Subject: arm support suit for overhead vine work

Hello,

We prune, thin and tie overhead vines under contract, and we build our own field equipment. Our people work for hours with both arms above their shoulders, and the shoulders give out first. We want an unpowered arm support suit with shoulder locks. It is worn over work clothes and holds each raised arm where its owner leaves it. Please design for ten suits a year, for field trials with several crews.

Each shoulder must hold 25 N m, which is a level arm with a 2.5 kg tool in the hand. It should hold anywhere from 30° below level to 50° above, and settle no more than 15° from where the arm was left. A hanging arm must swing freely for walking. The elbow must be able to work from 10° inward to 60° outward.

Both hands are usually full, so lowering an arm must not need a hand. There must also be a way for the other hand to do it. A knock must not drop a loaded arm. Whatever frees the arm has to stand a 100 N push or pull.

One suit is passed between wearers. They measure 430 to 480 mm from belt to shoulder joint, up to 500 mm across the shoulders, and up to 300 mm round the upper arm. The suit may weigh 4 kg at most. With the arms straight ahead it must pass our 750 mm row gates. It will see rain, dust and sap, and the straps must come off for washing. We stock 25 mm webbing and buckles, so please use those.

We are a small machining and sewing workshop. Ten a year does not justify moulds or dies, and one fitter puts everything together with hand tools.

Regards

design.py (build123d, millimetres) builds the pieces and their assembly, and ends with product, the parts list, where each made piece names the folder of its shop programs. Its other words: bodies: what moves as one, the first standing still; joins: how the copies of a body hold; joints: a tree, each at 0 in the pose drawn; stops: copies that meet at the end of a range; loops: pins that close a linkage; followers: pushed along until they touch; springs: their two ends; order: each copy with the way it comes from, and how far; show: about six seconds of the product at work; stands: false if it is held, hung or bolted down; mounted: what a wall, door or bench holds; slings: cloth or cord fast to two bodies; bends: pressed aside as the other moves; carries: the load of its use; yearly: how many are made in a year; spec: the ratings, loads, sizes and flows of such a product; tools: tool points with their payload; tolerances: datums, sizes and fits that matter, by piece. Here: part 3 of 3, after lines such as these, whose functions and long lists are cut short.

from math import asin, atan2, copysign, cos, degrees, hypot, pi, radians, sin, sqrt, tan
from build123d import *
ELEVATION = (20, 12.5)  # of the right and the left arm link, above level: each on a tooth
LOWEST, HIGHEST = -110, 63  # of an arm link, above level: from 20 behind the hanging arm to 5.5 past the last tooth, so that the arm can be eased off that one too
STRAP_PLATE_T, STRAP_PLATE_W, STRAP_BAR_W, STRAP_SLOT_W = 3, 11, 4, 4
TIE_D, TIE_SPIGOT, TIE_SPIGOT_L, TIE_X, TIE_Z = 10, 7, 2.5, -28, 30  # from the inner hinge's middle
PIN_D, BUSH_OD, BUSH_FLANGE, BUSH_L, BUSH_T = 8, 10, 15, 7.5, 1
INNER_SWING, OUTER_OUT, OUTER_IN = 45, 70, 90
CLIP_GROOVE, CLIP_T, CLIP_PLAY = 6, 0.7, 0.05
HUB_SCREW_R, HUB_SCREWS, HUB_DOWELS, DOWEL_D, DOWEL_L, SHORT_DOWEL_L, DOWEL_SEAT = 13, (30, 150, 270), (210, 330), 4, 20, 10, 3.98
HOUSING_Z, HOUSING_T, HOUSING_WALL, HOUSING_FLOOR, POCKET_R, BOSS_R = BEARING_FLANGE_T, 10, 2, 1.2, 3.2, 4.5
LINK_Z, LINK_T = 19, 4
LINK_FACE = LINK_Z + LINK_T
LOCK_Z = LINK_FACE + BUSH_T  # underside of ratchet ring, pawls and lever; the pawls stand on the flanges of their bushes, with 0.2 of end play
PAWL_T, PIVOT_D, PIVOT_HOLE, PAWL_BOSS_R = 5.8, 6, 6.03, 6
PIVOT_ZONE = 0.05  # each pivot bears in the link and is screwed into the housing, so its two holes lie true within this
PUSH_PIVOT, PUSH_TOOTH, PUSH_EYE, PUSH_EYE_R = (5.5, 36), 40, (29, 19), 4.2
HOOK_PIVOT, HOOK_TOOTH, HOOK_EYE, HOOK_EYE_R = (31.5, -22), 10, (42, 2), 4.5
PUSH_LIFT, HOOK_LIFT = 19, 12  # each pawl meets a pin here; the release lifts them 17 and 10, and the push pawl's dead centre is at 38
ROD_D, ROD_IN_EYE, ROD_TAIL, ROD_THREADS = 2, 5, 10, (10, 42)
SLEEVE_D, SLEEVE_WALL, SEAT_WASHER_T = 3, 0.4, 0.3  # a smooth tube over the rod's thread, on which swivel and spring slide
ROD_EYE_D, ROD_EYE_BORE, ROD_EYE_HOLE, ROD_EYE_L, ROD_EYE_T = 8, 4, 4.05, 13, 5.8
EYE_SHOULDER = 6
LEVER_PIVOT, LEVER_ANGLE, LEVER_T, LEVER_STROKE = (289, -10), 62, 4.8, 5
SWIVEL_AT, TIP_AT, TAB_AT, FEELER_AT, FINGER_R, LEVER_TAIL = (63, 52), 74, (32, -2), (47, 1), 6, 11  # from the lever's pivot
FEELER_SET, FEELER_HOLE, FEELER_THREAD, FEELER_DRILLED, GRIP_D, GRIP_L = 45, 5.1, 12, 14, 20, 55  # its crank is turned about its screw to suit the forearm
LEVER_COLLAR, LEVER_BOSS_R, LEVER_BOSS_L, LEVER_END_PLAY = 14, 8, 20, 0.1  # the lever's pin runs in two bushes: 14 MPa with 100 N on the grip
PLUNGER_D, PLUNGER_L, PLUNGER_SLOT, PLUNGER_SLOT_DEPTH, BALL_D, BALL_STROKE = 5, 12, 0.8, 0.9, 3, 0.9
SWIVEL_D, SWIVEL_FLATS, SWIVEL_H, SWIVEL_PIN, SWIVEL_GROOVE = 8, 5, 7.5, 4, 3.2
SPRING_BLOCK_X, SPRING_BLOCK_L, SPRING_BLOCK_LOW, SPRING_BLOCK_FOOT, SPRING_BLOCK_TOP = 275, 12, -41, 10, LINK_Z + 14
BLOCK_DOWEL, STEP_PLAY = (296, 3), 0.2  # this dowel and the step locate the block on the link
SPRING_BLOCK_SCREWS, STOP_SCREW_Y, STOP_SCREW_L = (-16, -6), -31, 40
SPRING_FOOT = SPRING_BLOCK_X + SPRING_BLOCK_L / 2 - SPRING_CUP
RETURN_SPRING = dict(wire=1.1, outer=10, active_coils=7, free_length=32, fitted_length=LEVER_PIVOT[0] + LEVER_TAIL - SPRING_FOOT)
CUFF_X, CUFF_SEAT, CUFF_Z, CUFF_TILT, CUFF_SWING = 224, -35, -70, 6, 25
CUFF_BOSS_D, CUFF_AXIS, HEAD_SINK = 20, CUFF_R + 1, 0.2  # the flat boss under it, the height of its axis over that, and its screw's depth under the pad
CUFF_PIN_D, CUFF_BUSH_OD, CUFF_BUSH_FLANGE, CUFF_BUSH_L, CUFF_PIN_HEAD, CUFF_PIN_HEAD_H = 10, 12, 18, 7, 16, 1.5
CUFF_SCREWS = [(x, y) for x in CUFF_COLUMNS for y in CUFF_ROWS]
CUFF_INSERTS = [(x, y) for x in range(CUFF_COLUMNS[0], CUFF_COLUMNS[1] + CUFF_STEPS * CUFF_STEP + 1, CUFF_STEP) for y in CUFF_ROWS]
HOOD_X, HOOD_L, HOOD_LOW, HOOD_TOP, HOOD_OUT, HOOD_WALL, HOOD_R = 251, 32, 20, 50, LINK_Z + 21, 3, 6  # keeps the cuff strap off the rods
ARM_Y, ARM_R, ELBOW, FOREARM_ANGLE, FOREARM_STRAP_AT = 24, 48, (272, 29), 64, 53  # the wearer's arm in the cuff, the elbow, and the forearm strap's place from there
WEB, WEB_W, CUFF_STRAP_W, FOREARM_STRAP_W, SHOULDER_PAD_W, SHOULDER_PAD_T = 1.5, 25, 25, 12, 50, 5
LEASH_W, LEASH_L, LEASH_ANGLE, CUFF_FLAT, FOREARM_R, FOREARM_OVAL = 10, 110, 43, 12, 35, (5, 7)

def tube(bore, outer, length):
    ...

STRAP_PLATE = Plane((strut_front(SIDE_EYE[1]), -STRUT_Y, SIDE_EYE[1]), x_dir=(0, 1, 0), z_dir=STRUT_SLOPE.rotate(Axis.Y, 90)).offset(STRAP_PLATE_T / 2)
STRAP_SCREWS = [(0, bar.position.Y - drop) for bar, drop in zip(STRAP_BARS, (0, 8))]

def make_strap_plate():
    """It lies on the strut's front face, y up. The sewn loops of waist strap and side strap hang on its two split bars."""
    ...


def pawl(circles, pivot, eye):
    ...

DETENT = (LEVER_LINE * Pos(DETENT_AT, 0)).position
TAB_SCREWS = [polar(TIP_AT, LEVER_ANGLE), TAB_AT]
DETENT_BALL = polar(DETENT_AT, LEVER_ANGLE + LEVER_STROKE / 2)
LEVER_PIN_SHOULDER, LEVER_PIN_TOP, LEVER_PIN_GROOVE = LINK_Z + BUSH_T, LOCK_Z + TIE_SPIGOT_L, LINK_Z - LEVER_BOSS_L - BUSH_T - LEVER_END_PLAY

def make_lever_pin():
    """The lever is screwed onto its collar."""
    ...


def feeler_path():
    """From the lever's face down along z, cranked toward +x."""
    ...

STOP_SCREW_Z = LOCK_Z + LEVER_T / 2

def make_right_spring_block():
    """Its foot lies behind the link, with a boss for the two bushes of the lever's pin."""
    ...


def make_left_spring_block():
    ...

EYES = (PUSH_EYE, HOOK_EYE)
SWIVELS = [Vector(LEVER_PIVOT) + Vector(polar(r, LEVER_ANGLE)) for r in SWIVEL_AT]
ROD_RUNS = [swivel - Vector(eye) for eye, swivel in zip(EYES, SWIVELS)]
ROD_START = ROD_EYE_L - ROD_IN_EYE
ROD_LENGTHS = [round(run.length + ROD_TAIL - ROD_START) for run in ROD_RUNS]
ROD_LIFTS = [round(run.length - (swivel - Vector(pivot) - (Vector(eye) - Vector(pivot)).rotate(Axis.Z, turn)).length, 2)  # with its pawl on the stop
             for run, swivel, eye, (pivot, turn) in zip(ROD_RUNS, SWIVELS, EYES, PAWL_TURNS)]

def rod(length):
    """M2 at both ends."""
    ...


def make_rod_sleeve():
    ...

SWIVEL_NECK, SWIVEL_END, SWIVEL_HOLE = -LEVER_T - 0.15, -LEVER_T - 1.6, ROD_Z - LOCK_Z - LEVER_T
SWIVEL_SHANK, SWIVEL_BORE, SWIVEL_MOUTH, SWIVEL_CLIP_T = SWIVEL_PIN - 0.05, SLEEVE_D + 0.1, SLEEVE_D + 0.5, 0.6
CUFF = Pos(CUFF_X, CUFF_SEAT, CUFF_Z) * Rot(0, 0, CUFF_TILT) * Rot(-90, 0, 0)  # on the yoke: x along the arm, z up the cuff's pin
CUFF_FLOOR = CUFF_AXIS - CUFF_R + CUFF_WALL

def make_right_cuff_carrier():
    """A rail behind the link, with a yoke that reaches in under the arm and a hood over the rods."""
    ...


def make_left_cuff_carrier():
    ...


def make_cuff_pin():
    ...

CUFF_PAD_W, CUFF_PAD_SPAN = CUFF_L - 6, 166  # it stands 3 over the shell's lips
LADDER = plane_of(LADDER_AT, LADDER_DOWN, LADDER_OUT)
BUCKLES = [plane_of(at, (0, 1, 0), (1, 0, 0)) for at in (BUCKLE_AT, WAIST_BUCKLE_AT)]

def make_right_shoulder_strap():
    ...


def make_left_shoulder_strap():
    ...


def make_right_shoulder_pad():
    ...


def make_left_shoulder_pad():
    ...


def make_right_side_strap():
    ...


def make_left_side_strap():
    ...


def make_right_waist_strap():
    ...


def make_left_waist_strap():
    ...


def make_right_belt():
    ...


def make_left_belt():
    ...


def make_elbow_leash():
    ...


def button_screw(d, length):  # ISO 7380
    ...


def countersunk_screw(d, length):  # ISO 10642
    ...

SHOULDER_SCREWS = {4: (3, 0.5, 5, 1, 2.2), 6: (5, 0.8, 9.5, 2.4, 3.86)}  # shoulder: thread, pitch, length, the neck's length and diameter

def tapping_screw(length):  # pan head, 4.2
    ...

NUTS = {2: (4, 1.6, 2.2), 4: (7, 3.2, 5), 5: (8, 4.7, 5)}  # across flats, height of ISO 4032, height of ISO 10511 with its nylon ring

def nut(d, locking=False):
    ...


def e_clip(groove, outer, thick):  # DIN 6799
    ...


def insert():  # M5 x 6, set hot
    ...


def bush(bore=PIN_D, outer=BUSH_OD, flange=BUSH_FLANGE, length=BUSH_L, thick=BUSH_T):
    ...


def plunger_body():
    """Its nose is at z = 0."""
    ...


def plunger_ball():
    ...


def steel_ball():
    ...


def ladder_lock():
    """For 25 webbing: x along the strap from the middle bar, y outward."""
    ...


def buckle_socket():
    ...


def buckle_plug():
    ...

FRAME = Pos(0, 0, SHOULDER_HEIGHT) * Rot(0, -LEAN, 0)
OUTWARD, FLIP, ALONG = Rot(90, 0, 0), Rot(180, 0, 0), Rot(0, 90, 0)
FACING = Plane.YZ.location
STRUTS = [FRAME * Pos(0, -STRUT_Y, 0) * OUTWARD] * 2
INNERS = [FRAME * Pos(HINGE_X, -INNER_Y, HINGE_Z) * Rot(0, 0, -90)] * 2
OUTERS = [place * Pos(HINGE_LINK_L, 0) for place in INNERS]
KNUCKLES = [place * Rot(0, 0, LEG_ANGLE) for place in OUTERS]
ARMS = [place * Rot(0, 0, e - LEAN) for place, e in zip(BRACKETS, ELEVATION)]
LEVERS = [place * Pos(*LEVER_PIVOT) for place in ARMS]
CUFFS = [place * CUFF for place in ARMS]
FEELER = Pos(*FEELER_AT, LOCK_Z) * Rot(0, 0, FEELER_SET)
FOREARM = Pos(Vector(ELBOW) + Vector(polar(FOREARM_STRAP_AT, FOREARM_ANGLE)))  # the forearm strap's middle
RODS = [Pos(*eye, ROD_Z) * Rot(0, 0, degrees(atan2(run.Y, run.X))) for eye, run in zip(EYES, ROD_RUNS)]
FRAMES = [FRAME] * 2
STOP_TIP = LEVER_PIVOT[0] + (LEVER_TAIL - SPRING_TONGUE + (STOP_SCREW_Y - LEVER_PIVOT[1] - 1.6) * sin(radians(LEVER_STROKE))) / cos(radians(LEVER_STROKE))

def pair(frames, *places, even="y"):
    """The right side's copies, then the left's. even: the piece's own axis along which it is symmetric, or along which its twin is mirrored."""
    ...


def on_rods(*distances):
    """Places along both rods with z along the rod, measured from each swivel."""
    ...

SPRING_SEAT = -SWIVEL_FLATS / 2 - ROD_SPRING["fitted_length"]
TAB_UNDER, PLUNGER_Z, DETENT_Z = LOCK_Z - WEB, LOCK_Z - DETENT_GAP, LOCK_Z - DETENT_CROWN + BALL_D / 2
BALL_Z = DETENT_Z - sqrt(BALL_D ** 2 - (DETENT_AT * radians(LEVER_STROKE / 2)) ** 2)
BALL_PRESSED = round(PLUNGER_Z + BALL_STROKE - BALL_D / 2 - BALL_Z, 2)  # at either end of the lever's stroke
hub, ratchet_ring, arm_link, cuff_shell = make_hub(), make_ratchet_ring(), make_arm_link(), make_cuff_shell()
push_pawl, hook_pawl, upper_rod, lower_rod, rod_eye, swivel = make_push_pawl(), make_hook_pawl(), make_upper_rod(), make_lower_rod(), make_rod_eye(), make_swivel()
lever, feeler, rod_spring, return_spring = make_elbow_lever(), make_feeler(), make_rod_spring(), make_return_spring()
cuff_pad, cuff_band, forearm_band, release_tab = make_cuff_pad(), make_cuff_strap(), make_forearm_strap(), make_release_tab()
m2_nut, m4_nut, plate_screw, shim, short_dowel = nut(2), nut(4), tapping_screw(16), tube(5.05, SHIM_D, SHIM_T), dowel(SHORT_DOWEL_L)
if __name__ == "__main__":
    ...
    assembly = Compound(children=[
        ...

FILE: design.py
        *[p * FLIP * nut(2, locking=True) for p in pair(ARMS, *on_rods(SPRING_SEAT - SEAT_WASHER_T))],  # Seat nut
        *[p * tube(2.2, 5, SEAT_WASHER_T) for p in pair(ARMS, *on_rods(SPRING_SEAT - SEAT_WASHER_T))],  # Seat washer
        *[p * make_rod_sleeve() for p in pair(ARMS, *on_rods(SPRING_SEAT))],  # Rod sleeve
        *[p * rod_spring for p in pair(ARMS, *on_rods(SPRING_SEAT))],  # Rod spring
        *[p * swivel for p in pair(ARMS, *[place * Pos(run.length, 0, -SWIVEL_HOLE) for place, run in zip(RODS, ROD_RUNS)])],  # Swivel
        *[p * e_clip(SWIVEL_GROOVE, 7, SWIVEL_CLIP_T) for p in pair(ARMS, *[Pos(s.X, s.Y, LOCK_Z + LEVER_T + SWIVEL_NECK - SWIVEL_CLIP_T) * Rot(0, 0, 180) for s in SWIVELS])],  # Swivel clip
        *[p * tube(2.2, 5, SEAT_WASHER_T) for p in pair(ARMS, *on_rods(SWIVEL_FLATS / 2))],  # Pull washer
        *[p * m2_nut for p in pair(ARMS, *on_rods(SWIVEL_FLATS / 2 + SEAT_WASHER_T))],  # Pull nut
        *[p * m2_nut for p in pair(ARMS, *on_rods(SWIVEL_FLATS / 2 + SEAT_WASHER_T + NUTS[2][1]))],  # Jam nut
        *[p * lever for p in pair(LEVERS, Pos(0, 0, STOP_SCREW_Z), even="z")],  # Elbow lever
        *[p * bush() for p in pair(LEVERS, Pos(0, 0, LINK_Z), Pos(0, 0, LINK_Z - LEVER_BOSS_L) * FLIP)],  # Lever bush
        *[p * make_lever_pin() for p in pair(LEVERS)],  # Lever pin
        *[p * e_clip(CLIP_GROOVE, 12, CLIP_T) for p in pair(LEVERS, Pos(0, 0, LEVER_PIN_GROOVE - CLIP_T) * Rot(0, 0, 180))],  # Lever clip
        *[p * feeler for p in pair(LEVERS, FEELER)],  # Feeler
        *[p * tube(TIE_D, GRIP_D, GRIP_L) for p in pair(LEVERS, FEELER * Pos(feeler_path()[-1]))],  # Feeler grip
        *[p * button_screw(5, 14) for p in pair(LEVERS, *[Pos(x, y, LOCK_Z + LEVER_T) for x, y in ((0, 0), FEELER_AT)])],  # Lever screw
        *[p * steel_ball() for p in pair(LEVERS, Pos(*DETENT_BALL, DETENT_Z))],  # Detent ball
        *[p * plunger_body() for p in pair(ARMS, Pos(DETENT.X, DETENT.Y, PLUNGER_Z))],  # Plunger body
        *[p * plunger_ball() for p in pair(ARMS, Pos(DETENT.X, DETENT.Y, PLUNGER_Z - BALL_PRESSED))],  # Plunger ball
        *[p * nut(PLUNGER_D) for p in pair(ARMS, Pos(DETENT.X, DETENT.Y, LINK_Z) * FLIP)],  # Plunger nut
        pair(ARMS, Pos(SPRING_BLOCK_X, 0))[0] * make_right_spring_block(),  # Right spring block-1
        pair(ARMS, Pos(SPRING_BLOCK_X, 0), even="x")[1] * make_left_spring_block(),  # Left spring block-1
        *[p * short_dowel for p in pair(ARMS, Pos(*BLOCK_DOWEL, LINK_FACE - SHORT_DOWEL_L))],  # Block dowel
        *[p * button_screw(4, 14) for p in pair(ARMS, *[Pos(SPRING_BLOCK_X, y, LINK_Z - SPRING_BLOCK_FOOT) * FLIP for y in SPRING_BLOCK_SCREWS])],  # Block screw
        *[p * return_spring for p in pair(ARMS, Pos(SPRING_FOOT, STOP_SCREW_Y, STOP_SCREW_Z) * ALONG)],  # Return spring
        *[p * button_screw(4, STOP_SCREW_L) for p in pair(ARMS, Pos(STOP_TIP - STOP_SCREW_L, STOP_SCREW_Y, STOP_SCREW_Z) * Rot(0, -90, 0))],  # Stop screw
        *[p * m4_nut for p in pair(ARMS, Pos(SPRING_BLOCK_X - SPRING_BLOCK_L / 2, STOP_SCREW_Y, STOP_SCREW_Z) * Rot(0, -90, 0))],  # Stop nut
        pair(ARMS)[0] * make_right_cuff_carrier(),  # Right cuff carrier-1
        pair(ARMS, even="z")[1] * make_left_cuff_carrier(),  # Left cuff carrier-1
        *[p * insert() for p in pair(ARMS, *[Pos(x, y, LINK_Z) for x, y in CUFF_INSERTS])],  # Cuff insert
        *[p * button_screw(5, 10) for p in pair(ARMS, *[Pos(x, y, LINK_FACE) for x, y in CUFF_SCREWS])],  # Cuff screw
        *[p * bush(CUFF_PIN_D, CUFF_BUSH_OD, CUFF_BUSH_FLANGE, CUFF_BUSH_L) for p in pair(CUFFS)],  # Cuff bush
        *[p * make_cuff_pin() for p in pair(CUFFS, Pos(0, 0, BUSH_T))],  # Cuff pin
        *[p * cuff_shell for p in pair(CUFFS, Pos(0, 0, BUSH_T))],  # Cuff shell
        *[p * countersunk_screw(4, 12) for p in pair(CUFFS, Pos(0, 0, BUSH_T + CUFF_FLOOR - HEAD_SINK))],  # Shell screw
        *[p * cuff_pad for p in pair(CUFFS, Pos(0, 0, BUSH_T + CUFF_AXIS) * FACING * Rot(0, 0, 270 - CUFF_PAD_SPAN / 2), even="z")],  # Cuff pad
        *[p * cuff_band for p in pair(ARMS, Pos(HOOD_X, 0), even="x")],  # Cuff strap
        *[p * release_tab for p in pair(LEVERS, Pos(0, 0, LOCK_Z - WEB / 2), even="z")],  # Release tab
        *[p * forearm_band for p in pair(ARMS, FOREARM * Rot(0, 0, FOREARM_ANGLE), even="x")],  # Forearm strap
        *[p * make_elbow_leash() for p in pair(ARMS, FOREARM * Rot(0, 0, LEASH_ANGLE))],  # Elbow leash
        *[p * tube(4.3, 12, 1) for p in pair(LEVERS, *[Pos(x, y, TAB_UNDER) * FLIP for x, y in TAB_SCREWS])],  # Tip washer
        *[p * button_screw(4, 8) for p in pair(LEVERS, *[Pos(x, y, TAB_UNDER - 1) * FLIP for x, y in TAB_SCREWS])],  # Tip screw
        FRAME * make_right_shoulder_strap(),  # Right shoulder strap-1
        FRAME * make_left_shoulder_strap(),  # Left shoulder strap-1
        FRAME * make_right_shoulder_pad(),  # Right shoulder pad-1
        FRAME * make_left_shoulder_pad(),  # Left shoulder pad-1
        *[p * ladder_lock() for p in pair(FRAMES, LADDER.location, even="z")],  # Ladder lock
        FRAME * make_right_side_strap(),  # Right side strap-1
        FRAME * make_left_side_strap(),  # Left side strap-1
        FRAME * make_right_waist_strap(),  # Right waist strap-1
        FRAME * make_left_waist_strap(),  # Left waist strap-1
        FRAME * make_right_belt(),  # Right belt-1
        FRAME * make_left_belt(),  # Left belt-1
        *[FRAME * buckle.location * buckle_socket() for buckle in BUCKLES],  # Buckle socket
        *[FRAME * buckle.location * buckle_plug() for buckle in BUCKLES],  # Buckle plug
        *[p * make_strap_plate() for p in pair(FRAMES, STRAP_PLATE.location, even="z")],  # Strap plate

        *[p * tapping_screw(13) for p in pair(FRAMES, *[STRAP_PLATE.location * Pos(x, y, STRAP_PLATE_T / 2) for x, y in STRAP_SCREWS])],  # Strap screw
    ])


# ---- the product

SIDES = ("Right", "Left")
EACH_SIDE = {"Splice screw": 4, "Foot screw": 4, "Foot nut": 4, "Neck bolt": 2, "Neck dowel": 2, "Neck nut": 2, "Waist screw": 2, "Tie screw": 2, "Inner bush": 2, "Outer bush": 2,
             "Hinge pin": 2, "Hinge clip": 2, "Bracket screw": 3, "Hub dowel": 2, "Hub screw": 3, "Ring screw": 4, "Ring pin": 2, "Shoulder bush": 2,
             "Link screw": 5, "Shim": 2, "Pawl pivot": 2, "Pawl bush": 2, "Link dowel": 2, "Eye screw": 2, "Rod eye": 2, "Eye nut": 2, "Seat nut": 2, "Seat washer": 2,
             "Rod spring": 2, "Swivel": 2, "Swivel clip": 2, "Pull nut": 2, "Jam nut": 2, "Block screw": 2, "Cuff insert": len(CUFF_INSERTS), "Cuff screw": 4, "Strap screw": 2,
             "Rod sleeve": 2, "Pull washer": 2, "Tip washer": 2, "Tip screw": 2, "Lever bush": 2, "Lever screw": 2, "Shield nut": 2, "Shield screw": 2}
X, Y, Z = Vector(1, 0, 0), Vector(0, 1, 0), Vector(0, 0, 1)


def made(name, material, finish, **more):
    return {name: {"folder": name.lower().replace(" ", "_"), "material": material, "finish": finish, **more}}


def handed(name, material, finish, **more):
    return {key: piece for hand in SIDES for key, piece in made(f"{hand} {name}", material, finish, **more).items()}


def bought(standard, *names, **more):
    return {name: {"bought": standard, **more} for name in names}


def screws(standard, *names):
    return bought(standard, *names, finish="stainless steel")


def thread(male, d, pitch, start, end):
    return {"male": male, "d": d, "pitch": pitch, "from": list(start), "to": list(end)}


def rod_threads(length):
    return [thread(True, ROD_D, 0.4, (0, 0, 0), (0, 0, ROD_THREADS[0])), thread(True, ROD_D, 0.4, (0, 0, length - ROD_THREADS[1]), (0, 0, length))]


def shoulder_screw_piece(name, d, shoulder, grams, finish="blackened steel"):
    size, pitch, length, neck, _ = SHOULDER_SCREWS[d]
    return bought(f"shoulder screw {d} x {shoulder}, M{size}, {'ISO 7379, ' * (d >= 6)}stainless A2-70", name, material="stainless steel A2-70", finish=finish, grams=grams,
                  threads=[thread(True, size, pitch, (0, 0, -neck), (0, 0, -length))])


def pivot_holes(d, z):
    return {"features": [{"at": [*pivot, z], "d": d, "position": PIVOT_ZONE} for pivot in (PUSH_PIVOT, HOOK_PIVOT)]}


AL, BLACK_AL, BLACK_WEB = "aluminium 6061-T6", "black anodised", "black fabric"
PLUNGER, BUSH_PLASTIC = "ball plunger M5 x 12, slot, steel, 6 to 12 N", dict(material="filled pa6 with solid lubricant", finish="dark grey plastic")
BUCKLE_NAME = "side-release buckle 25 mm, acetal"
PIECES = {  # every screw in a metal thread goes in with medium thread locker
    **made("Strut core", "aluminium 7075-T6", BLACK_AL), **made("Upper strut", "PA12", "#d9c186 plastic"), **made("Lower strut", "PA12", "#d9c186 plastic"), **made("Foot block", "PA12", "black plastic"),
    **made("Splice plate", AL, BLACK_AL), **made("Tie bar", AL, BLACK_AL), **made("Hinge block", AL, BLACK_AL), **made("Hinge link", "aluminium 7075-T6", "aluminium"), **made("Knuckle", AL, BLACK_AL),
    **made("Back plate", "aluminium 5052-H32", BLACK_AL), **made("Waist plate", "ABS", "#e8e0c8 plastic"), **made("Back shield", "ABS", "black plastic"),
    **made("Back pad", "foam", "black foam"), **made("Waist pad", "foam", "black foam"), **made("Bracket pad", "foam", "black foam"), **made("Belt bar", AL, "aluminium"),
    **made("Hinge pin", "aluminium 7075-T6", BLACK_AL), **handed("bracket", AL, BLACK_AL),
    **made("Hub", "aluminium 7075-T6", BLACK_AL), **made("Ratchet ring", "stainless steel 420", "blackened steel"),
    **handed("housing", AL, BLACK_AL), **made("Arm link", AL, BLACK_AL),
    **made("Strap plate", AL, BLACK_AL), **made("Rod sleeve", "brass C260", "brass"),
    **made("Push pawl", "stainless steel 420", "blackened steel"), **made("Hook pawl", "stainless steel 420", "blackened steel"),
    **made("Rod eye", AL, "aluminium", threads=[thread(False, ROD_D, 0.4, (ROD_EYE_L, 0, 0), (ROD_START - 1, 0, 0))]),
    **made("Upper rod", "stainless spring steel 301", "stainless steel", threads=rod_threads(ROD_LENGTHS[0])),
    **made("Lower rod", "stainless spring steel 301", "stainless steel", threads=rod_threads(ROD_LENGTHS[1])),
    **made("Swivel", "stainless steel 303", "stainless steel"), **made("Rod spring", "stainless steel 304", "stainless steel"), **made("Return spring", "stainless steel 304", "stainless steel"),
    **made("Elbow lever", "aluminium 7075-T6", BLACK_AL), **made("Lever pin", "aluminium 7075-T6", BLACK_AL), **made("Feeler", AL, BLACK_AL), **handed("spring block", AL, BLACK_AL),
    **handed("cuff carrier", "PA12", "black plastic"), **made("Cuff shell", "PA12", "black plastic"), **made("Cuff pin", AL, BLACK_AL), **made("Cuff pad", "foam", "black foam"),
    **made("Cuff strap", "fabric", BLACK_WEB), **made("Forearm strap", "fabric", BLACK_WEB), **made("Release tab", "fabric", BLACK_WEB), **made("Elbow leash", "fabric", BLACK_WEB),
    **handed("shoulder strap", "fabric", BLACK_WEB), **handed("shoulder pad", "foam", "black foam"), **handed("side strap", "fabric", BLACK_WEB),
    **handed("waist strap", "fabric", BLACK_WEB), **handed("belt", "fabric", BLACK_WEB),
    **screws("ISO7380 M4x16", "Splice screw"), **screws("ISO7380 M4x25", "Foot screw"), **screws("ISO7380 M5x14", "Tie screw"), **screws("ISO7380 M5x30", "Centre screw"),
    **screws("ISO7380 M3x10", "Ring screw"), **screws("ISO7380 M4x14", "Link screw", "Block screw"), **screws("ISO7380 M4x8", "Tip screw"), **screws("ISO7380 M5x10", "Cuff screw"),
    **screws(f"ISO7380 M4x{STOP_SCREW_L}", "Stop screw"), **screws("ISO10642 M5x16", "Neck bolt"), **screws("ISO4762 M4x30", "Hub screw"), **screws("ISO10642 M4x12", "Shell screw"),
    **screws("ISO10642 M3x8", "Shield screw"), **bought("CLINCH M3", "Shield nut"), **bought("ISO7380 M5x14", "Lever screw", finish="blackened steel"), **bought("ISO4032 M5", "Plunger nut"),
    **bought("ISO10642 M5x12", "Bracket screw", finish="blackened steel"), **bought("TAPPING 4.2x16", "Waist screw"), **bought("TAPPING 4.2x13", "Strap screw"),
    **bought("ISO4032 M2", "Eye nut", "Pull nut", "Jam nut"), **bought("ISO10511 M2", "Seat nut"), **bought("ISO4032 M4", "Stop nut"), **bought("ISO10511 M4", "Foot nut"),
    **bought("ISO7089 M2", "Seat washer", "Pull washer"), **bought("CLINCH M5", "Neck nut"),
    **bought("DIN6799 6", "Hinge clip", "Lever clip"), **bought("DIN6799 3.2", "Swivel clip"), **bought("INSERT M5x6", "Cuff insert"),
    **bought("hardened dowel pin 4 m6 x 20, steel, ISO 8734", "Hub dowel", "Stop pin", material="hardened steel, 60 HRC", finish="steel", grams=1.97),
    **bought("hardened dowel pin 4 m6 x 20, stainless C1, ISO 8734", "Link dowel", material="stainless steel 420, hardened", finish="stainless steel", grams=1.97),
    **bought("hardened dowel pin 4 m6 x 10, steel, ISO 8734", "Neck dowel", "Block dowel", material="hardened steel, 60 HRC", finish="steel", grams=0.99),
    **bought("large or penny washer ISO7093 M5, 15 x 1, zinc steel", "Centre washer", material="mild steel S235", finish="zinc steel", grams=1.21),
    **bought("flanged plain bush 8 x 10 x 7.5, flange 15, plastic", "Inner bush", "Outer bush", "Lever bush", **BUSH_PLASTIC, grams=0.45),
    **bought("flanged plain bush 6 x 8 x 6, flange 12, plastic", "Pawl bush", **BUSH_PLASTIC, grams=0.28),
    **bought("flanged plain bush 10 x 12 x 7, flange 18, plastic", "Cuff bush", **BUSH_PLASTIC, grams=0.54),
    **bought("flanged plain bush 35 x 39 x 7, flange 47, plastic", "Shoulder bush", **BUSH_PLASTIC, grams=3.9),
    **bought("shim ring 5 x 10 x 1, hard stainless steel, DIN 988", "Shim", material="stainless spring steel 301", finish="stainless steel", grams=0.46),
    **bought("large or penny washer ISO7093 M4, 12 x 1, zinc steel", "Tip washer", material="mild steel S235", finish="zinc steel", grams=0.77),
    **bought("spring pin ISO 8752 3 x 10, stainless", "Ring pin", material="stainless spring steel 301", finish="stainless steel", grams=0.33, flexible=True),
    **bought(PLUNGER, "Plunger body", material="mild steel", finish="blackened steel", grams=1.4, threads=[thread(True, PLUNGER_D, 0.8, (0, 0, -PLUNGER_L), (0, 0, 0))]),
    **bought(PLUNGER, "Plunger ball", material="hardened steel", finish="hardened steel", grams=0.11), **bought(f"BALL {BALL_D}", "Detent ball"),
    **bought(f"foam grip tube {TIE_D} x {GRIP_D} x {GRIP_L}, closed-cell", "Feeler grip", material="foam", finish="black foam", grams=1.5),
    **shoulder_screw_piece("Pawl pivot", PIVOT_D, 12, 6.4), **shoulder_screw_piece("Eye screw", ROD_EYE_BORE, EYE_SHOULDER, 1.6, "stainless steel"),
    **bought("ladder lock 25 mm, acetal", "Ladder lock", material="acetal (POM)", finish="black plastic", grams=2.9),
    **bought(BUCKLE_NAME, "Buckle socket", material="acetal (POM)", finish="black plastic", grams=3.2),
    **bought(BUCKLE_NAME, "Buckle plug", material="acetal (POM)", finish="black plastic", grams=2.8),
}


class Side:
    """The copies, joints and steps of assembly of the right (0) or the left (1) half of the suit."""

    def __init__(self, k):
        self.k, self.hand = k, SIDES[k]

    def all(self, *names):
        """Names in small letters are pieces of this hand; "Shim 2" is this side's second shim."""
        copies = []
        for name in names:
            piece, which = (name[:-2], [int(name[-1])]) if name[-1].isdigit() else (name, range(1, EACH_SIDE.get(name, 1) + 1))
            copies += [f"{self.hand} {piece}-1" if piece.islower() else f"{piece}-{self.k * EACH_SIDE.get(piece, 1) + n}" for n in which]
        return copies

    def name(self, what):
        return f"{self.hand.lower()} {what}"

    def mirrored(self, v):
        return [round(c, 4) + 0 for c in (v.X, -v.Y if self.k else v.Y, v.Z)]

    def at(self, frames, *point):
        return self.mirrored((frames[self.k] * Pos(*point)).position)

    def way(self, frames, direction):
        return self.mirrored((frames[self.k] * Pos(direction)).position - frames[self.k].position)

    def pin(self, frames, point, sense=1):
        """A hinge along z, whose angle counts the same way on both sides."""
        return {"at": self.at(frames, *point), "axis": self.way(frames, Z * (-sense if self.k else sense))}

    def hinge(self, name, on, moves, frames, point, travel, sense=1, **more):
        return {"name": self.name(name), "type": "hinge", "on": on if on == "frame" else self.name(on), "moves": self.name(moves), **self.pin(frames, point, sense), "range": list(travel), **more}

    def stop(self, joint, at, *names):
        return {"joint": self.name(joint), "at": at, "between": self.all(*names)}

    def put(self, frames, direction, travel, *names):
        return [{"put": [f"@{self.name(name[1:])}"] if name[0] == "@" else self.all(name), "from": self.way(frames, direction), "travel": travel} for name in names]

    def group(self, name, first, *steps):
        return [{"group": self.name(name), "steps": [{"put": self.all(first)}, *sum(steps, [])]}]

    def threaded(self, *names):
        return [{"put": self.all(name), "in_place": "threaded"} for name in names]

    def rods(self):
        """Each pawl with its rod: the number of its copies, its names, the rod's frames and run, its pivot, its eye, and how far it lifts."""
        return [(n + 1, pawl, rod, [arm * RODS[n] for arm in ARMS], ROD_RUNS[n], pivot, EYES[n], sense, lift)
                for n, (pawl, rod, pivot, sense, lift) in enumerate((("Push pawl", "Upper rod", PUSH_PIVOT, 1, PUSH_LIFT), ("Hook pawl", "Lower rod", HOOK_PIVOT, -1, HOOK_LIFT)))]

    def bodies(self):
        bodies = {"hinge link": self.all("Hinge link", "Inner bush", "Hinge pin 2", "Hinge clip 2"),
                  "bracket": self.all("Knuckle", "Outer bush", "bracket", "Bracket screw", "Bracket pad", "Hub", "Hub dowel", "Hub screw", "Centre washer", "Centre screw", "Ratchet ring", "Ring screw", "Ring pin"),
                  "arm": self.all("housing", "Shoulder bush", "Stop pin", "Link dowel", "Arm link", "Link screw", "Shim", "Pawl pivot", "spring block", "Lever bush", "Block dowel", "Block screw",
                                  "Return spring", "Stop screw", "Stop nut", "Plunger body", "Plunger nut", "cuff carrier", "Cuff insert", "Cuff screw", "Cuff bush", "Cuff strap",
                                  "Elbow leash", "Forearm strap"),
                  "cuff": self.all("Cuff shell", "Cuff pin", "Shell screw", "Cuff pad"),
                  "ball": self.all("Plunger ball"),
                  "lever": self.all("Elbow lever", "Detent ball", "Lever pin", "Lever clip", "Lever screw", "Feeler", "Feeler grip", "Release tab", "Tip washer", "Tip screw")}
        for n, pawl, rod, *_ in self.rods():
            bodies[pawl.lower()] = self.all(pawl, f"Pawl bush {n}", f"Eye screw {n}")
            bodies[rod.lower()] = self.all(rod, *[f"{name} {n}" for name in ("Rod eye", "Eye nut", "Seat nut", "Seat washer", "Rod sleeve", "Rod spring", "Pull washer", "Pull nut", "Jam nut")])
            bodies[f"swivel {n}"] = self.all(f"Swivel {n}", f"Swivel clip {n}")
        return {self.name(name): copies for name, copies in bodies.items()}

    def joins(self):
        def each(kind, name, on):
            return [[copy, *self.all(on), kind] for copy in self.all(name)]
        pressed = [("Inner bush", "Hinge link"), ("Outer bush", "Knuckle"), ("Hub dowel", "Hub"), ("Ring pin", "Hub"), ("Shoulder bush", "housing"), ("Stop pin", "housing"),
                   ("Cuff insert", "cuff carrier"), ("Cuff bush", "cuff carrier"), ("Neck dowel", "Hinge block"), ("Link dowel", "housing"), ("Block dowel", "spring block"),
                   ("Pawl bush 1", "Push pawl"), ("Pawl bush 2", "Hook pawl"), ("Lever bush", "spring block"), ("Detent ball", "Elbow lever")]
        # The cuff strap lies on self-adhesive hook tape, the leash holds to it by hook and loop, and a strap that is sewn to a fitting is a loop round its bar
        glued = [("Cuff pad", "Cuff shell"), ("Cuff strap", "cuff carrier"), ("Bracket pad", "bracket"), ("Feeler grip", "Feeler")]
        sewn = [("shoulder pad", "shoulder strap"), ("Ladder lock", "shoulder strap"), ("Forearm strap", "Elbow leash"), ("Elbow leash", "Cuff strap")]
        return [*[join for kind, pairs in (("press", pressed), ("glue", glued), ("sew", sewn)) for pair_ in pairs for join in each(kind, *pair_)],
                *[[copy, "Back plate-1", "press"] for copy in self.all("Neck nut", "Shield nut")]]

    def lift_range(self):
        return LOWEST - ELEVATION[self.k], HIGHEST - ELEVATION[self.k]

    def joints(self):
        taut = {self.name("upper rod"): 0, self.name("lower rod"): 0}
        # The rear hinges swing freely: "hand" is the wearer's arm in the cuff
        # One folds right in only while the other is swung out; past 84 degrees the arm link then pushes the limp shoulder strap aside.
        joints = [self.hinge("inner hinge", "frame", "hinge link", INNERS, (0, 0), (-INNER_SWING, INNER_SWING), holds_by="hand",
                             after={self.name("outer hinge"): -OUTER_OUT}),
                  self.hinge("outer hinge", "hinge link", "bracket", OUTERS, (0, 0), (-OUTER_OUT, OUTER_IN), holds_by="hand",
                             after={self.name("inner hinge"): -INNER_SWING}),
                  # Only lowering needs the release; on the way up the pawls ride over the teeth
                  self.hinge("lift", "bracket", "arm", ARMS, (0, 0, LINK_Z), self.lift_range(), holds_by=self.all("Push pawl", "Ratchet ring"), after={self.name("release"): LEVER_STROKE, **taut}),
                  self.hinge("release", "arm", "lever", LEVERS, (0, 0, STOP_SCREW_Z), (0, LEVER_STROKE), -1, after={self.name("lift"): 0, **taut}),
                  self.hinge("cuff swivel", "arm", "cuff", CUFFS, (0, 0), (-CUFF_SWING, CUFF_SWING)),
                  {"name": self.name("detent"), "type": "slide", "on": self.name("arm"), "moves": self.name("ball"), "at": self.at(ARMS, DETENT.X, DETENT.Y, BALL_Z),
                   "axis": self.way(ARMS, -Z), "range": [-BALL_PRESSED, BALL_STROKE - BALL_PRESSED]}]
        for n, pawl, rod, frames, run, pivot, _, sense, lift in self.rods():
            joints += [self.hinge(pawl.lower(), "arm", pawl.lower(), ARMS, (*pivot, LOCK_Z), (-1, lift), sense),
                       self.hinge(f"swivel {n}", "lever", f"swivel {n}", frames, (run.length, 0), (-2, 8)),
                       {"name": self.name(rod.lower()), "type": "slide", "on": self.name(f"swivel {n}"), "moves": self.name(rod.lower()), "at": self.at(frames, run.length, 0),
                        "axis": self.way(frames, X), "range": [0, ROD_LIFTS[n - 1]],
                        "after": {self.name("lift"): 0, self.name("release"): 0, self.name("lower rod" if n == 1 else "upper rod"): 0}}]
        return joints

    def stops(self):
        return [*[self.stop("inner hinge", at, "Hinge link", "Hinge block") for at in (-INNER_SWING, INNER_SWING)],
                *[self.stop("outer hinge", at, "Knuckle", "Hinge link") for at in (-OUTER_OUT, OUTER_IN)],
                *[self.stop("cuff swivel", at, "Cuff shell", "cuff carrier") for at in (-CUFF_SWING, CUFF_SWING)],
                *[self.stop("lift", at, "Stop pin", "bracket") for at in self.lift_range()],
                *[self.stop(rod.lower(), ROD_LIFTS[n - 1], pawl, f"Link dowel {n}") for n, pawl, rod, *_ in self.rods()],
                self.stop("release", 0, "Elbow lever", "spring block"), self.stop("release", LEVER_STROKE, "Elbow lever", "Stop screw")]

    def loops(self):
        return [{"between": [self.name(rod.lower()), self.name(pawl.lower())], **self.pin(frames, (0, 0))} for _, pawl, rod, frames, *_ in self.rods()]

    def springs(self):
        springs = [{"copy": self.all("Return spring")[0], "from": [self.name("arm"), self.at(ARMS, SPRING_FOOT, STOP_SCREW_Y, STOP_SCREW_Z)],
                    "to": [self.name("lever"), self.at(ARMS, SPRING_FOOT + RETURN_SPRING["fitted_length"], STOP_SCREW_Y, STOP_SCREW_Z)]}]
        return springs + [{"copy": self.all(f"Rod spring {n}")[0], "from": [self.name(rod.lower()), self.at(frames, run.length + SPRING_SEAT, 0)],
                           "to": [self.name(f"swivel {n}"), self.at(frames, run.length - SWIVEL_FLATS / 2, 0)]} for n, _, rod, frames, run, *_ in self.rods()]

    def strut_steps(self):
        put = self.put
        return self.group("strut", "Strut core", put(STRUTS, -Y, 290, "Upper strut"), put(STRUTS, -Y, 100, "Lower strut"), put(STRUTS, -Z, 20, "Splice plate"),
                          put(STRUTS, Z, 30, "Splice screw"), put(STRUTS, -Y, 70, "Foot block"), put(STRUTS, Z, 40, "Foot screw"), put(STRUTS, -Z, 15, "Foot nut"),
                          put(FRAMES, STRAP_PLATE.z_dir, 20, "Strap plate", "Strap screw")) + self.group("hinge block", "Hinge block", put(STRUTS, -Z, 15, "Neck dowel"))

    def frame_steps(self):
        return self.put(STRUTS, Z, 30, "@strut", "@hinge block", "Neck bolt")

    def arm_steps(self):
        put, steps, rods = self.put, [], []
        for n, pawl, rod, frames, *_ in self.rods():
            steps += self.group(pawl.lower(), pawl, put(ARMS, -Z, 15, f"Pawl bush {n}"))
            steps += self.group(rod.lower(), rod, put(frames, -X, 20, f"Eye nut {n}", f"Rod eye {n}"),
                                put(frames, X, 60, f"Seat nut {n}", f"Seat washer {n}", f"Rod sleeve {n}", f"Rod spring {n}"))
            rods += put(frames, -X, 330, f"@{rod.lower()}") + put(frames, X, 15, f"Pull washer {n}", f"Pull nut {n}", f"Jam nut {n}")
        steps += self.group("bracket", "Knuckle", put(OUTERS, Z, 15, "Outer bush 1"), put(OUTERS, -Z, 15, "Outer bush 2"), put(KNUCKLES, -Y, 25, "bracket", "Bracket screw"))
        steps += self.group("lever", "Elbow lever", put(ARMS, -Z, 20, "Detent ball", "Release tab", "Tip washer", "Tip screw", "Lever pin", "Feeler"), put(ARMS, Z, 25, "Lever screw"),
                            put(ARMS, -Z, 60, "Feeler grip"))
        steps += self.group("spring block", "spring block", put(ARMS, Z, 25, "Block dowel", "Lever bush 1"), put(ARMS, -Z, 15, "Lever bush 2"))
        steps += self.group("cuff", "cuff carrier", put(ARMS, Z, 15, "Cuff insert"), put(CUFFS, Z, 90, "Cuff bush", "Cuff shell"), put(CUFFS, -Z, 15, "Cuff pin"),
                            put(CUFFS, Z, 70, "Shell screw", "Cuff pad"))
        steps += self.group("stop", "Stop screw", put(ARMS, X, 45, "Stop nut"))
        plunger = [{"put": self.all("Plunger body", "Plunger ball"), "from": self.way(ARMS, -Z), "travel": 20}]
        steps += self.group("arm", "housing", put(ARMS, -Z, 25, "Shoulder bush 2", "Stop pin"),
                            put(ARMS, Z, 35, "Shoulder bush 1", "Link dowel", "Shim", "Arm link", "Link screw", "Hub", "@push pawl", "@hook pawl", "Pawl pivot"),
                            put(ARMS, -Z, 30, "@spring block", "Block screw"), put(ARMS, Z, 130, "@lever"), put(ARMS, X, 15, "Lever clip"), put(ARMS, -Y, 20, "Return spring"),
                            put(ARMS, -X, 50, "@stop"), plunger, put(ARMS, -Z, 15, "Plunger nut"), put(ARMS, Y, 90, "@cuff"), put(ARMS, Z, 20, "Cuff screw", "Swivel"),
                            put(ARMS, X, 12, "Swivel clip"), rods, put(ARMS, Z, 30, "Eye screw"), put(ARMS, -Z, 30, "@bracket", "Hub dowel"),
                            put(ARMS, Z, 45, "Hub screw", "Centre washer", "Centre screw", "Ratchet ring", "Ring pin", "Ring screw"), put(ARMS, -Z, 15, "Bracket pad"),
                            self.threaded("Cuff strap", "Elbow leash", "Forearm strap"))
        return steps + self.group("hinge link", "Hinge link", put(INNERS, Z, 15, "Inner bush 1"), put(INNERS, -Z, 15, "Inner bush 2"))

    def hanging_steps(self):
        put = self.put
        return [*put(INNERS, X, 30, "@hinge link"), *put(INNERS, Z, 75, "Hinge pin 1"), *put(INNERS, Y, 15, "Hinge clip 1"),
                *put(INNERS, X, 60, "@arm"), *put(INNERS, Z, 75, "Hinge pin 2"), *put(INNERS, Y, 15, "Hinge clip 2")]

    def shoulder_steps(self):
        """The shoulder strap is sewn up aside; its loop slides over the end of the upper tie bar."""
        return self.group("shoulder strap", "Ladder lock", self.threaded("shoulder strap", "shoulder pad"))


right, left = Side(0), Side(1)


def both(method):
    return method(right) + method(left)


def from_front(*copies):
    return {"put": list(copies), "from": right.way(FRAMES, X), "travel": 30}


def pose(seconds, elevation=ELEVATION, release=0, rods=0, inner=0, outer=0, cuff=0):
    move = {}
    for side in (right, left):
        values = {"inner hinge": inner, "outer hinge": outer, "cuff swivel": cuff, "lift": elevation[side.k] - ELEVATION[side.k], "release": release, "upper rod": rods, "lower rod": rods}
        move |= {side.name(joint): value for joint, value in values.items()}
    return {"move": move, "seconds": seconds}


DOWN, LEVEL, OVERHEAD, RIDING = (-80, -80), (-2.5, -2.5), (50, 50), 3.2  # level: on the nearest tooth
CUFF_MIDDLE = tuple((CUFF * Pos(0, 0, BUSH_T + CUFF_FLOOR)).position)
HOLDING_TORQUE = 25  # N m at each shoulder: a level arm with 2.5 kg in the hand
RELEASE_FORCE = 100  # N: a hard push on the feeler, or pull on the tab

product = {
    "name": "Unpowered arm support suit with shoulder locks",
    "yearly": 10,
    "pieces": PIECES,
    "tolerances": {"Arm link": pivot_holes(PIVOT_HOLE, 0),
                   **{f"{hand} housing": pivot_holes(SHOULDER_SCREWS[PIVOT_D][0], side * (LINK_Z - HOUSING_T / 2)) for hand, side in zip(SIDES, (1, -1))}},
    "bodies": {"frame": ["Tie bar-1"], **right.bodies(), **left.bodies()},
    "joins": [*both(Side.joins), ["Back pad-1", "Back shield-1", "glue"], ["Waist pad-1", "Waist plate-1", "glue"], ["Buckle socket-1", "Right belt-1", "sew"],
              ["Buckle socket-2", "Right waist strap-1", "sew"]],
    "joints": both(Side.joints),
    "stops": both(Side.stops),
    "loops": both(Side.loops),
    "springs": both(Side.springs),
    "followers": [{"joint": side.name("detent"), "between": side.all("Plunger ball", "Detent ball"), "toward": -1} for side in (right, left)],
    "slings": [[*side.all("Cuff strap"), side.name("arm"), side.name("cuff")] for side in (right, left)],  # it holds to hook tape on the hood and on the shell
    "bends": [side.all("Elbow leash", "Cuff shell") for side in (right, left)],
    # Every strap is sewn before it meets the frame, and comes off again for washing.
    "order": [*both(Side.strut_steps), *both(Side.shoulder_steps),
              {"group": "upper tie", "steps": [{"put": ["Tie bar-1"]}, *both(lambda side: side.put(STRUTS, Z, 50, "@shoulder strap"))]},
              {"group": "waist", "steps": [{"put": ["Waist plate-1"]}, from_front("Waist pad-1"), from_front("Buckle socket-1", "Buckle plug-1"),
                                           *both(lambda side: side.threaded("belt") + side.put(FRAMES, Z, 40, "Belt bar"))]},
              {"put": ["Back plate-1"]}, *both(lambda side: side.put(STRUTS, -Z, 10, "Neck nut") + side.put(FRAMES, -X, 10, "Shield nut")),
              *right.frame_steps(), *[{"put": [tie], "from": [0, 1, 0], "travel": 20} for tie in ("@upper tie", "Tie bar-2")], *left.frame_steps(),
              *both(lambda side: side.put(STRUTS, Z, 20, "Tie screw")), from_front("@waist"), *both(lambda side: side.put(FRAMES, X, 25, "Waist screw")),
              *both(Side.arm_steps), *both(Side.hanging_steps),
              from_front("Back shield-1"), *both(lambda side: side.put(FRAMES, X, 15, "Shield screw")), from_front("Back pad-1"),
              from_front("Buckle socket-2", "Buckle plug-2"), *both(lambda side: side.threaded("side strap", "waist strap"))],
    "show": [pose(0.3, release=LEVER_STROKE), pose(1.3, DOWN, release=LEVER_STROKE), pose(0.3, DOWN),
             pose(0.1, DOWN, rods=RIDING), pose(1, LEVEL, rods=RIDING), pose(0.3, LEVEL), pose(0.1, LEVEL, rods=RIDING), pose(0.7, OVERHEAD, rods=RIDING), pose(0.3, OVERHEAD),
             pose(1, OVERHEAD, inner=-6, outer=-25, cuff=-24), pose(1, OVERHEAD, inner=-4, outer=11, cuff=5)],
    # The payload is the wearer's arm and a tool of 2.5 kg, as one weight on the cuff
    "tools": [{"on": side.all("Cuff shell")[0], "at": side.at(ARMS, *CUFF_MIDDLE), "payload_kg": round(1000 * HOLDING_TORQUE / CUFF_MIDDLE[0] / 9.81)} for side in (right, left)],
    "carries": [{"on": side.all("Cuff pad"), "newtons": round(1000 * HOLDING_TORQUE / CUFF_MIDDLE[0])} for side in (right, left)],
    "stands": False,
    "mounted": ["Back plate-1", "Waist plate-1"],  # nothing is bolted down: the wearer's back bears the one, and the belt holds the other to the hips
    "spec": {"grams": 2900,
             "loads": both(lambda side: [{"joint": side.name("release"), "newtons": RELEASE_FORCE}, {"joint": side.name("lift"), "newton_metres": HOLDING_TORQUE}])},
}
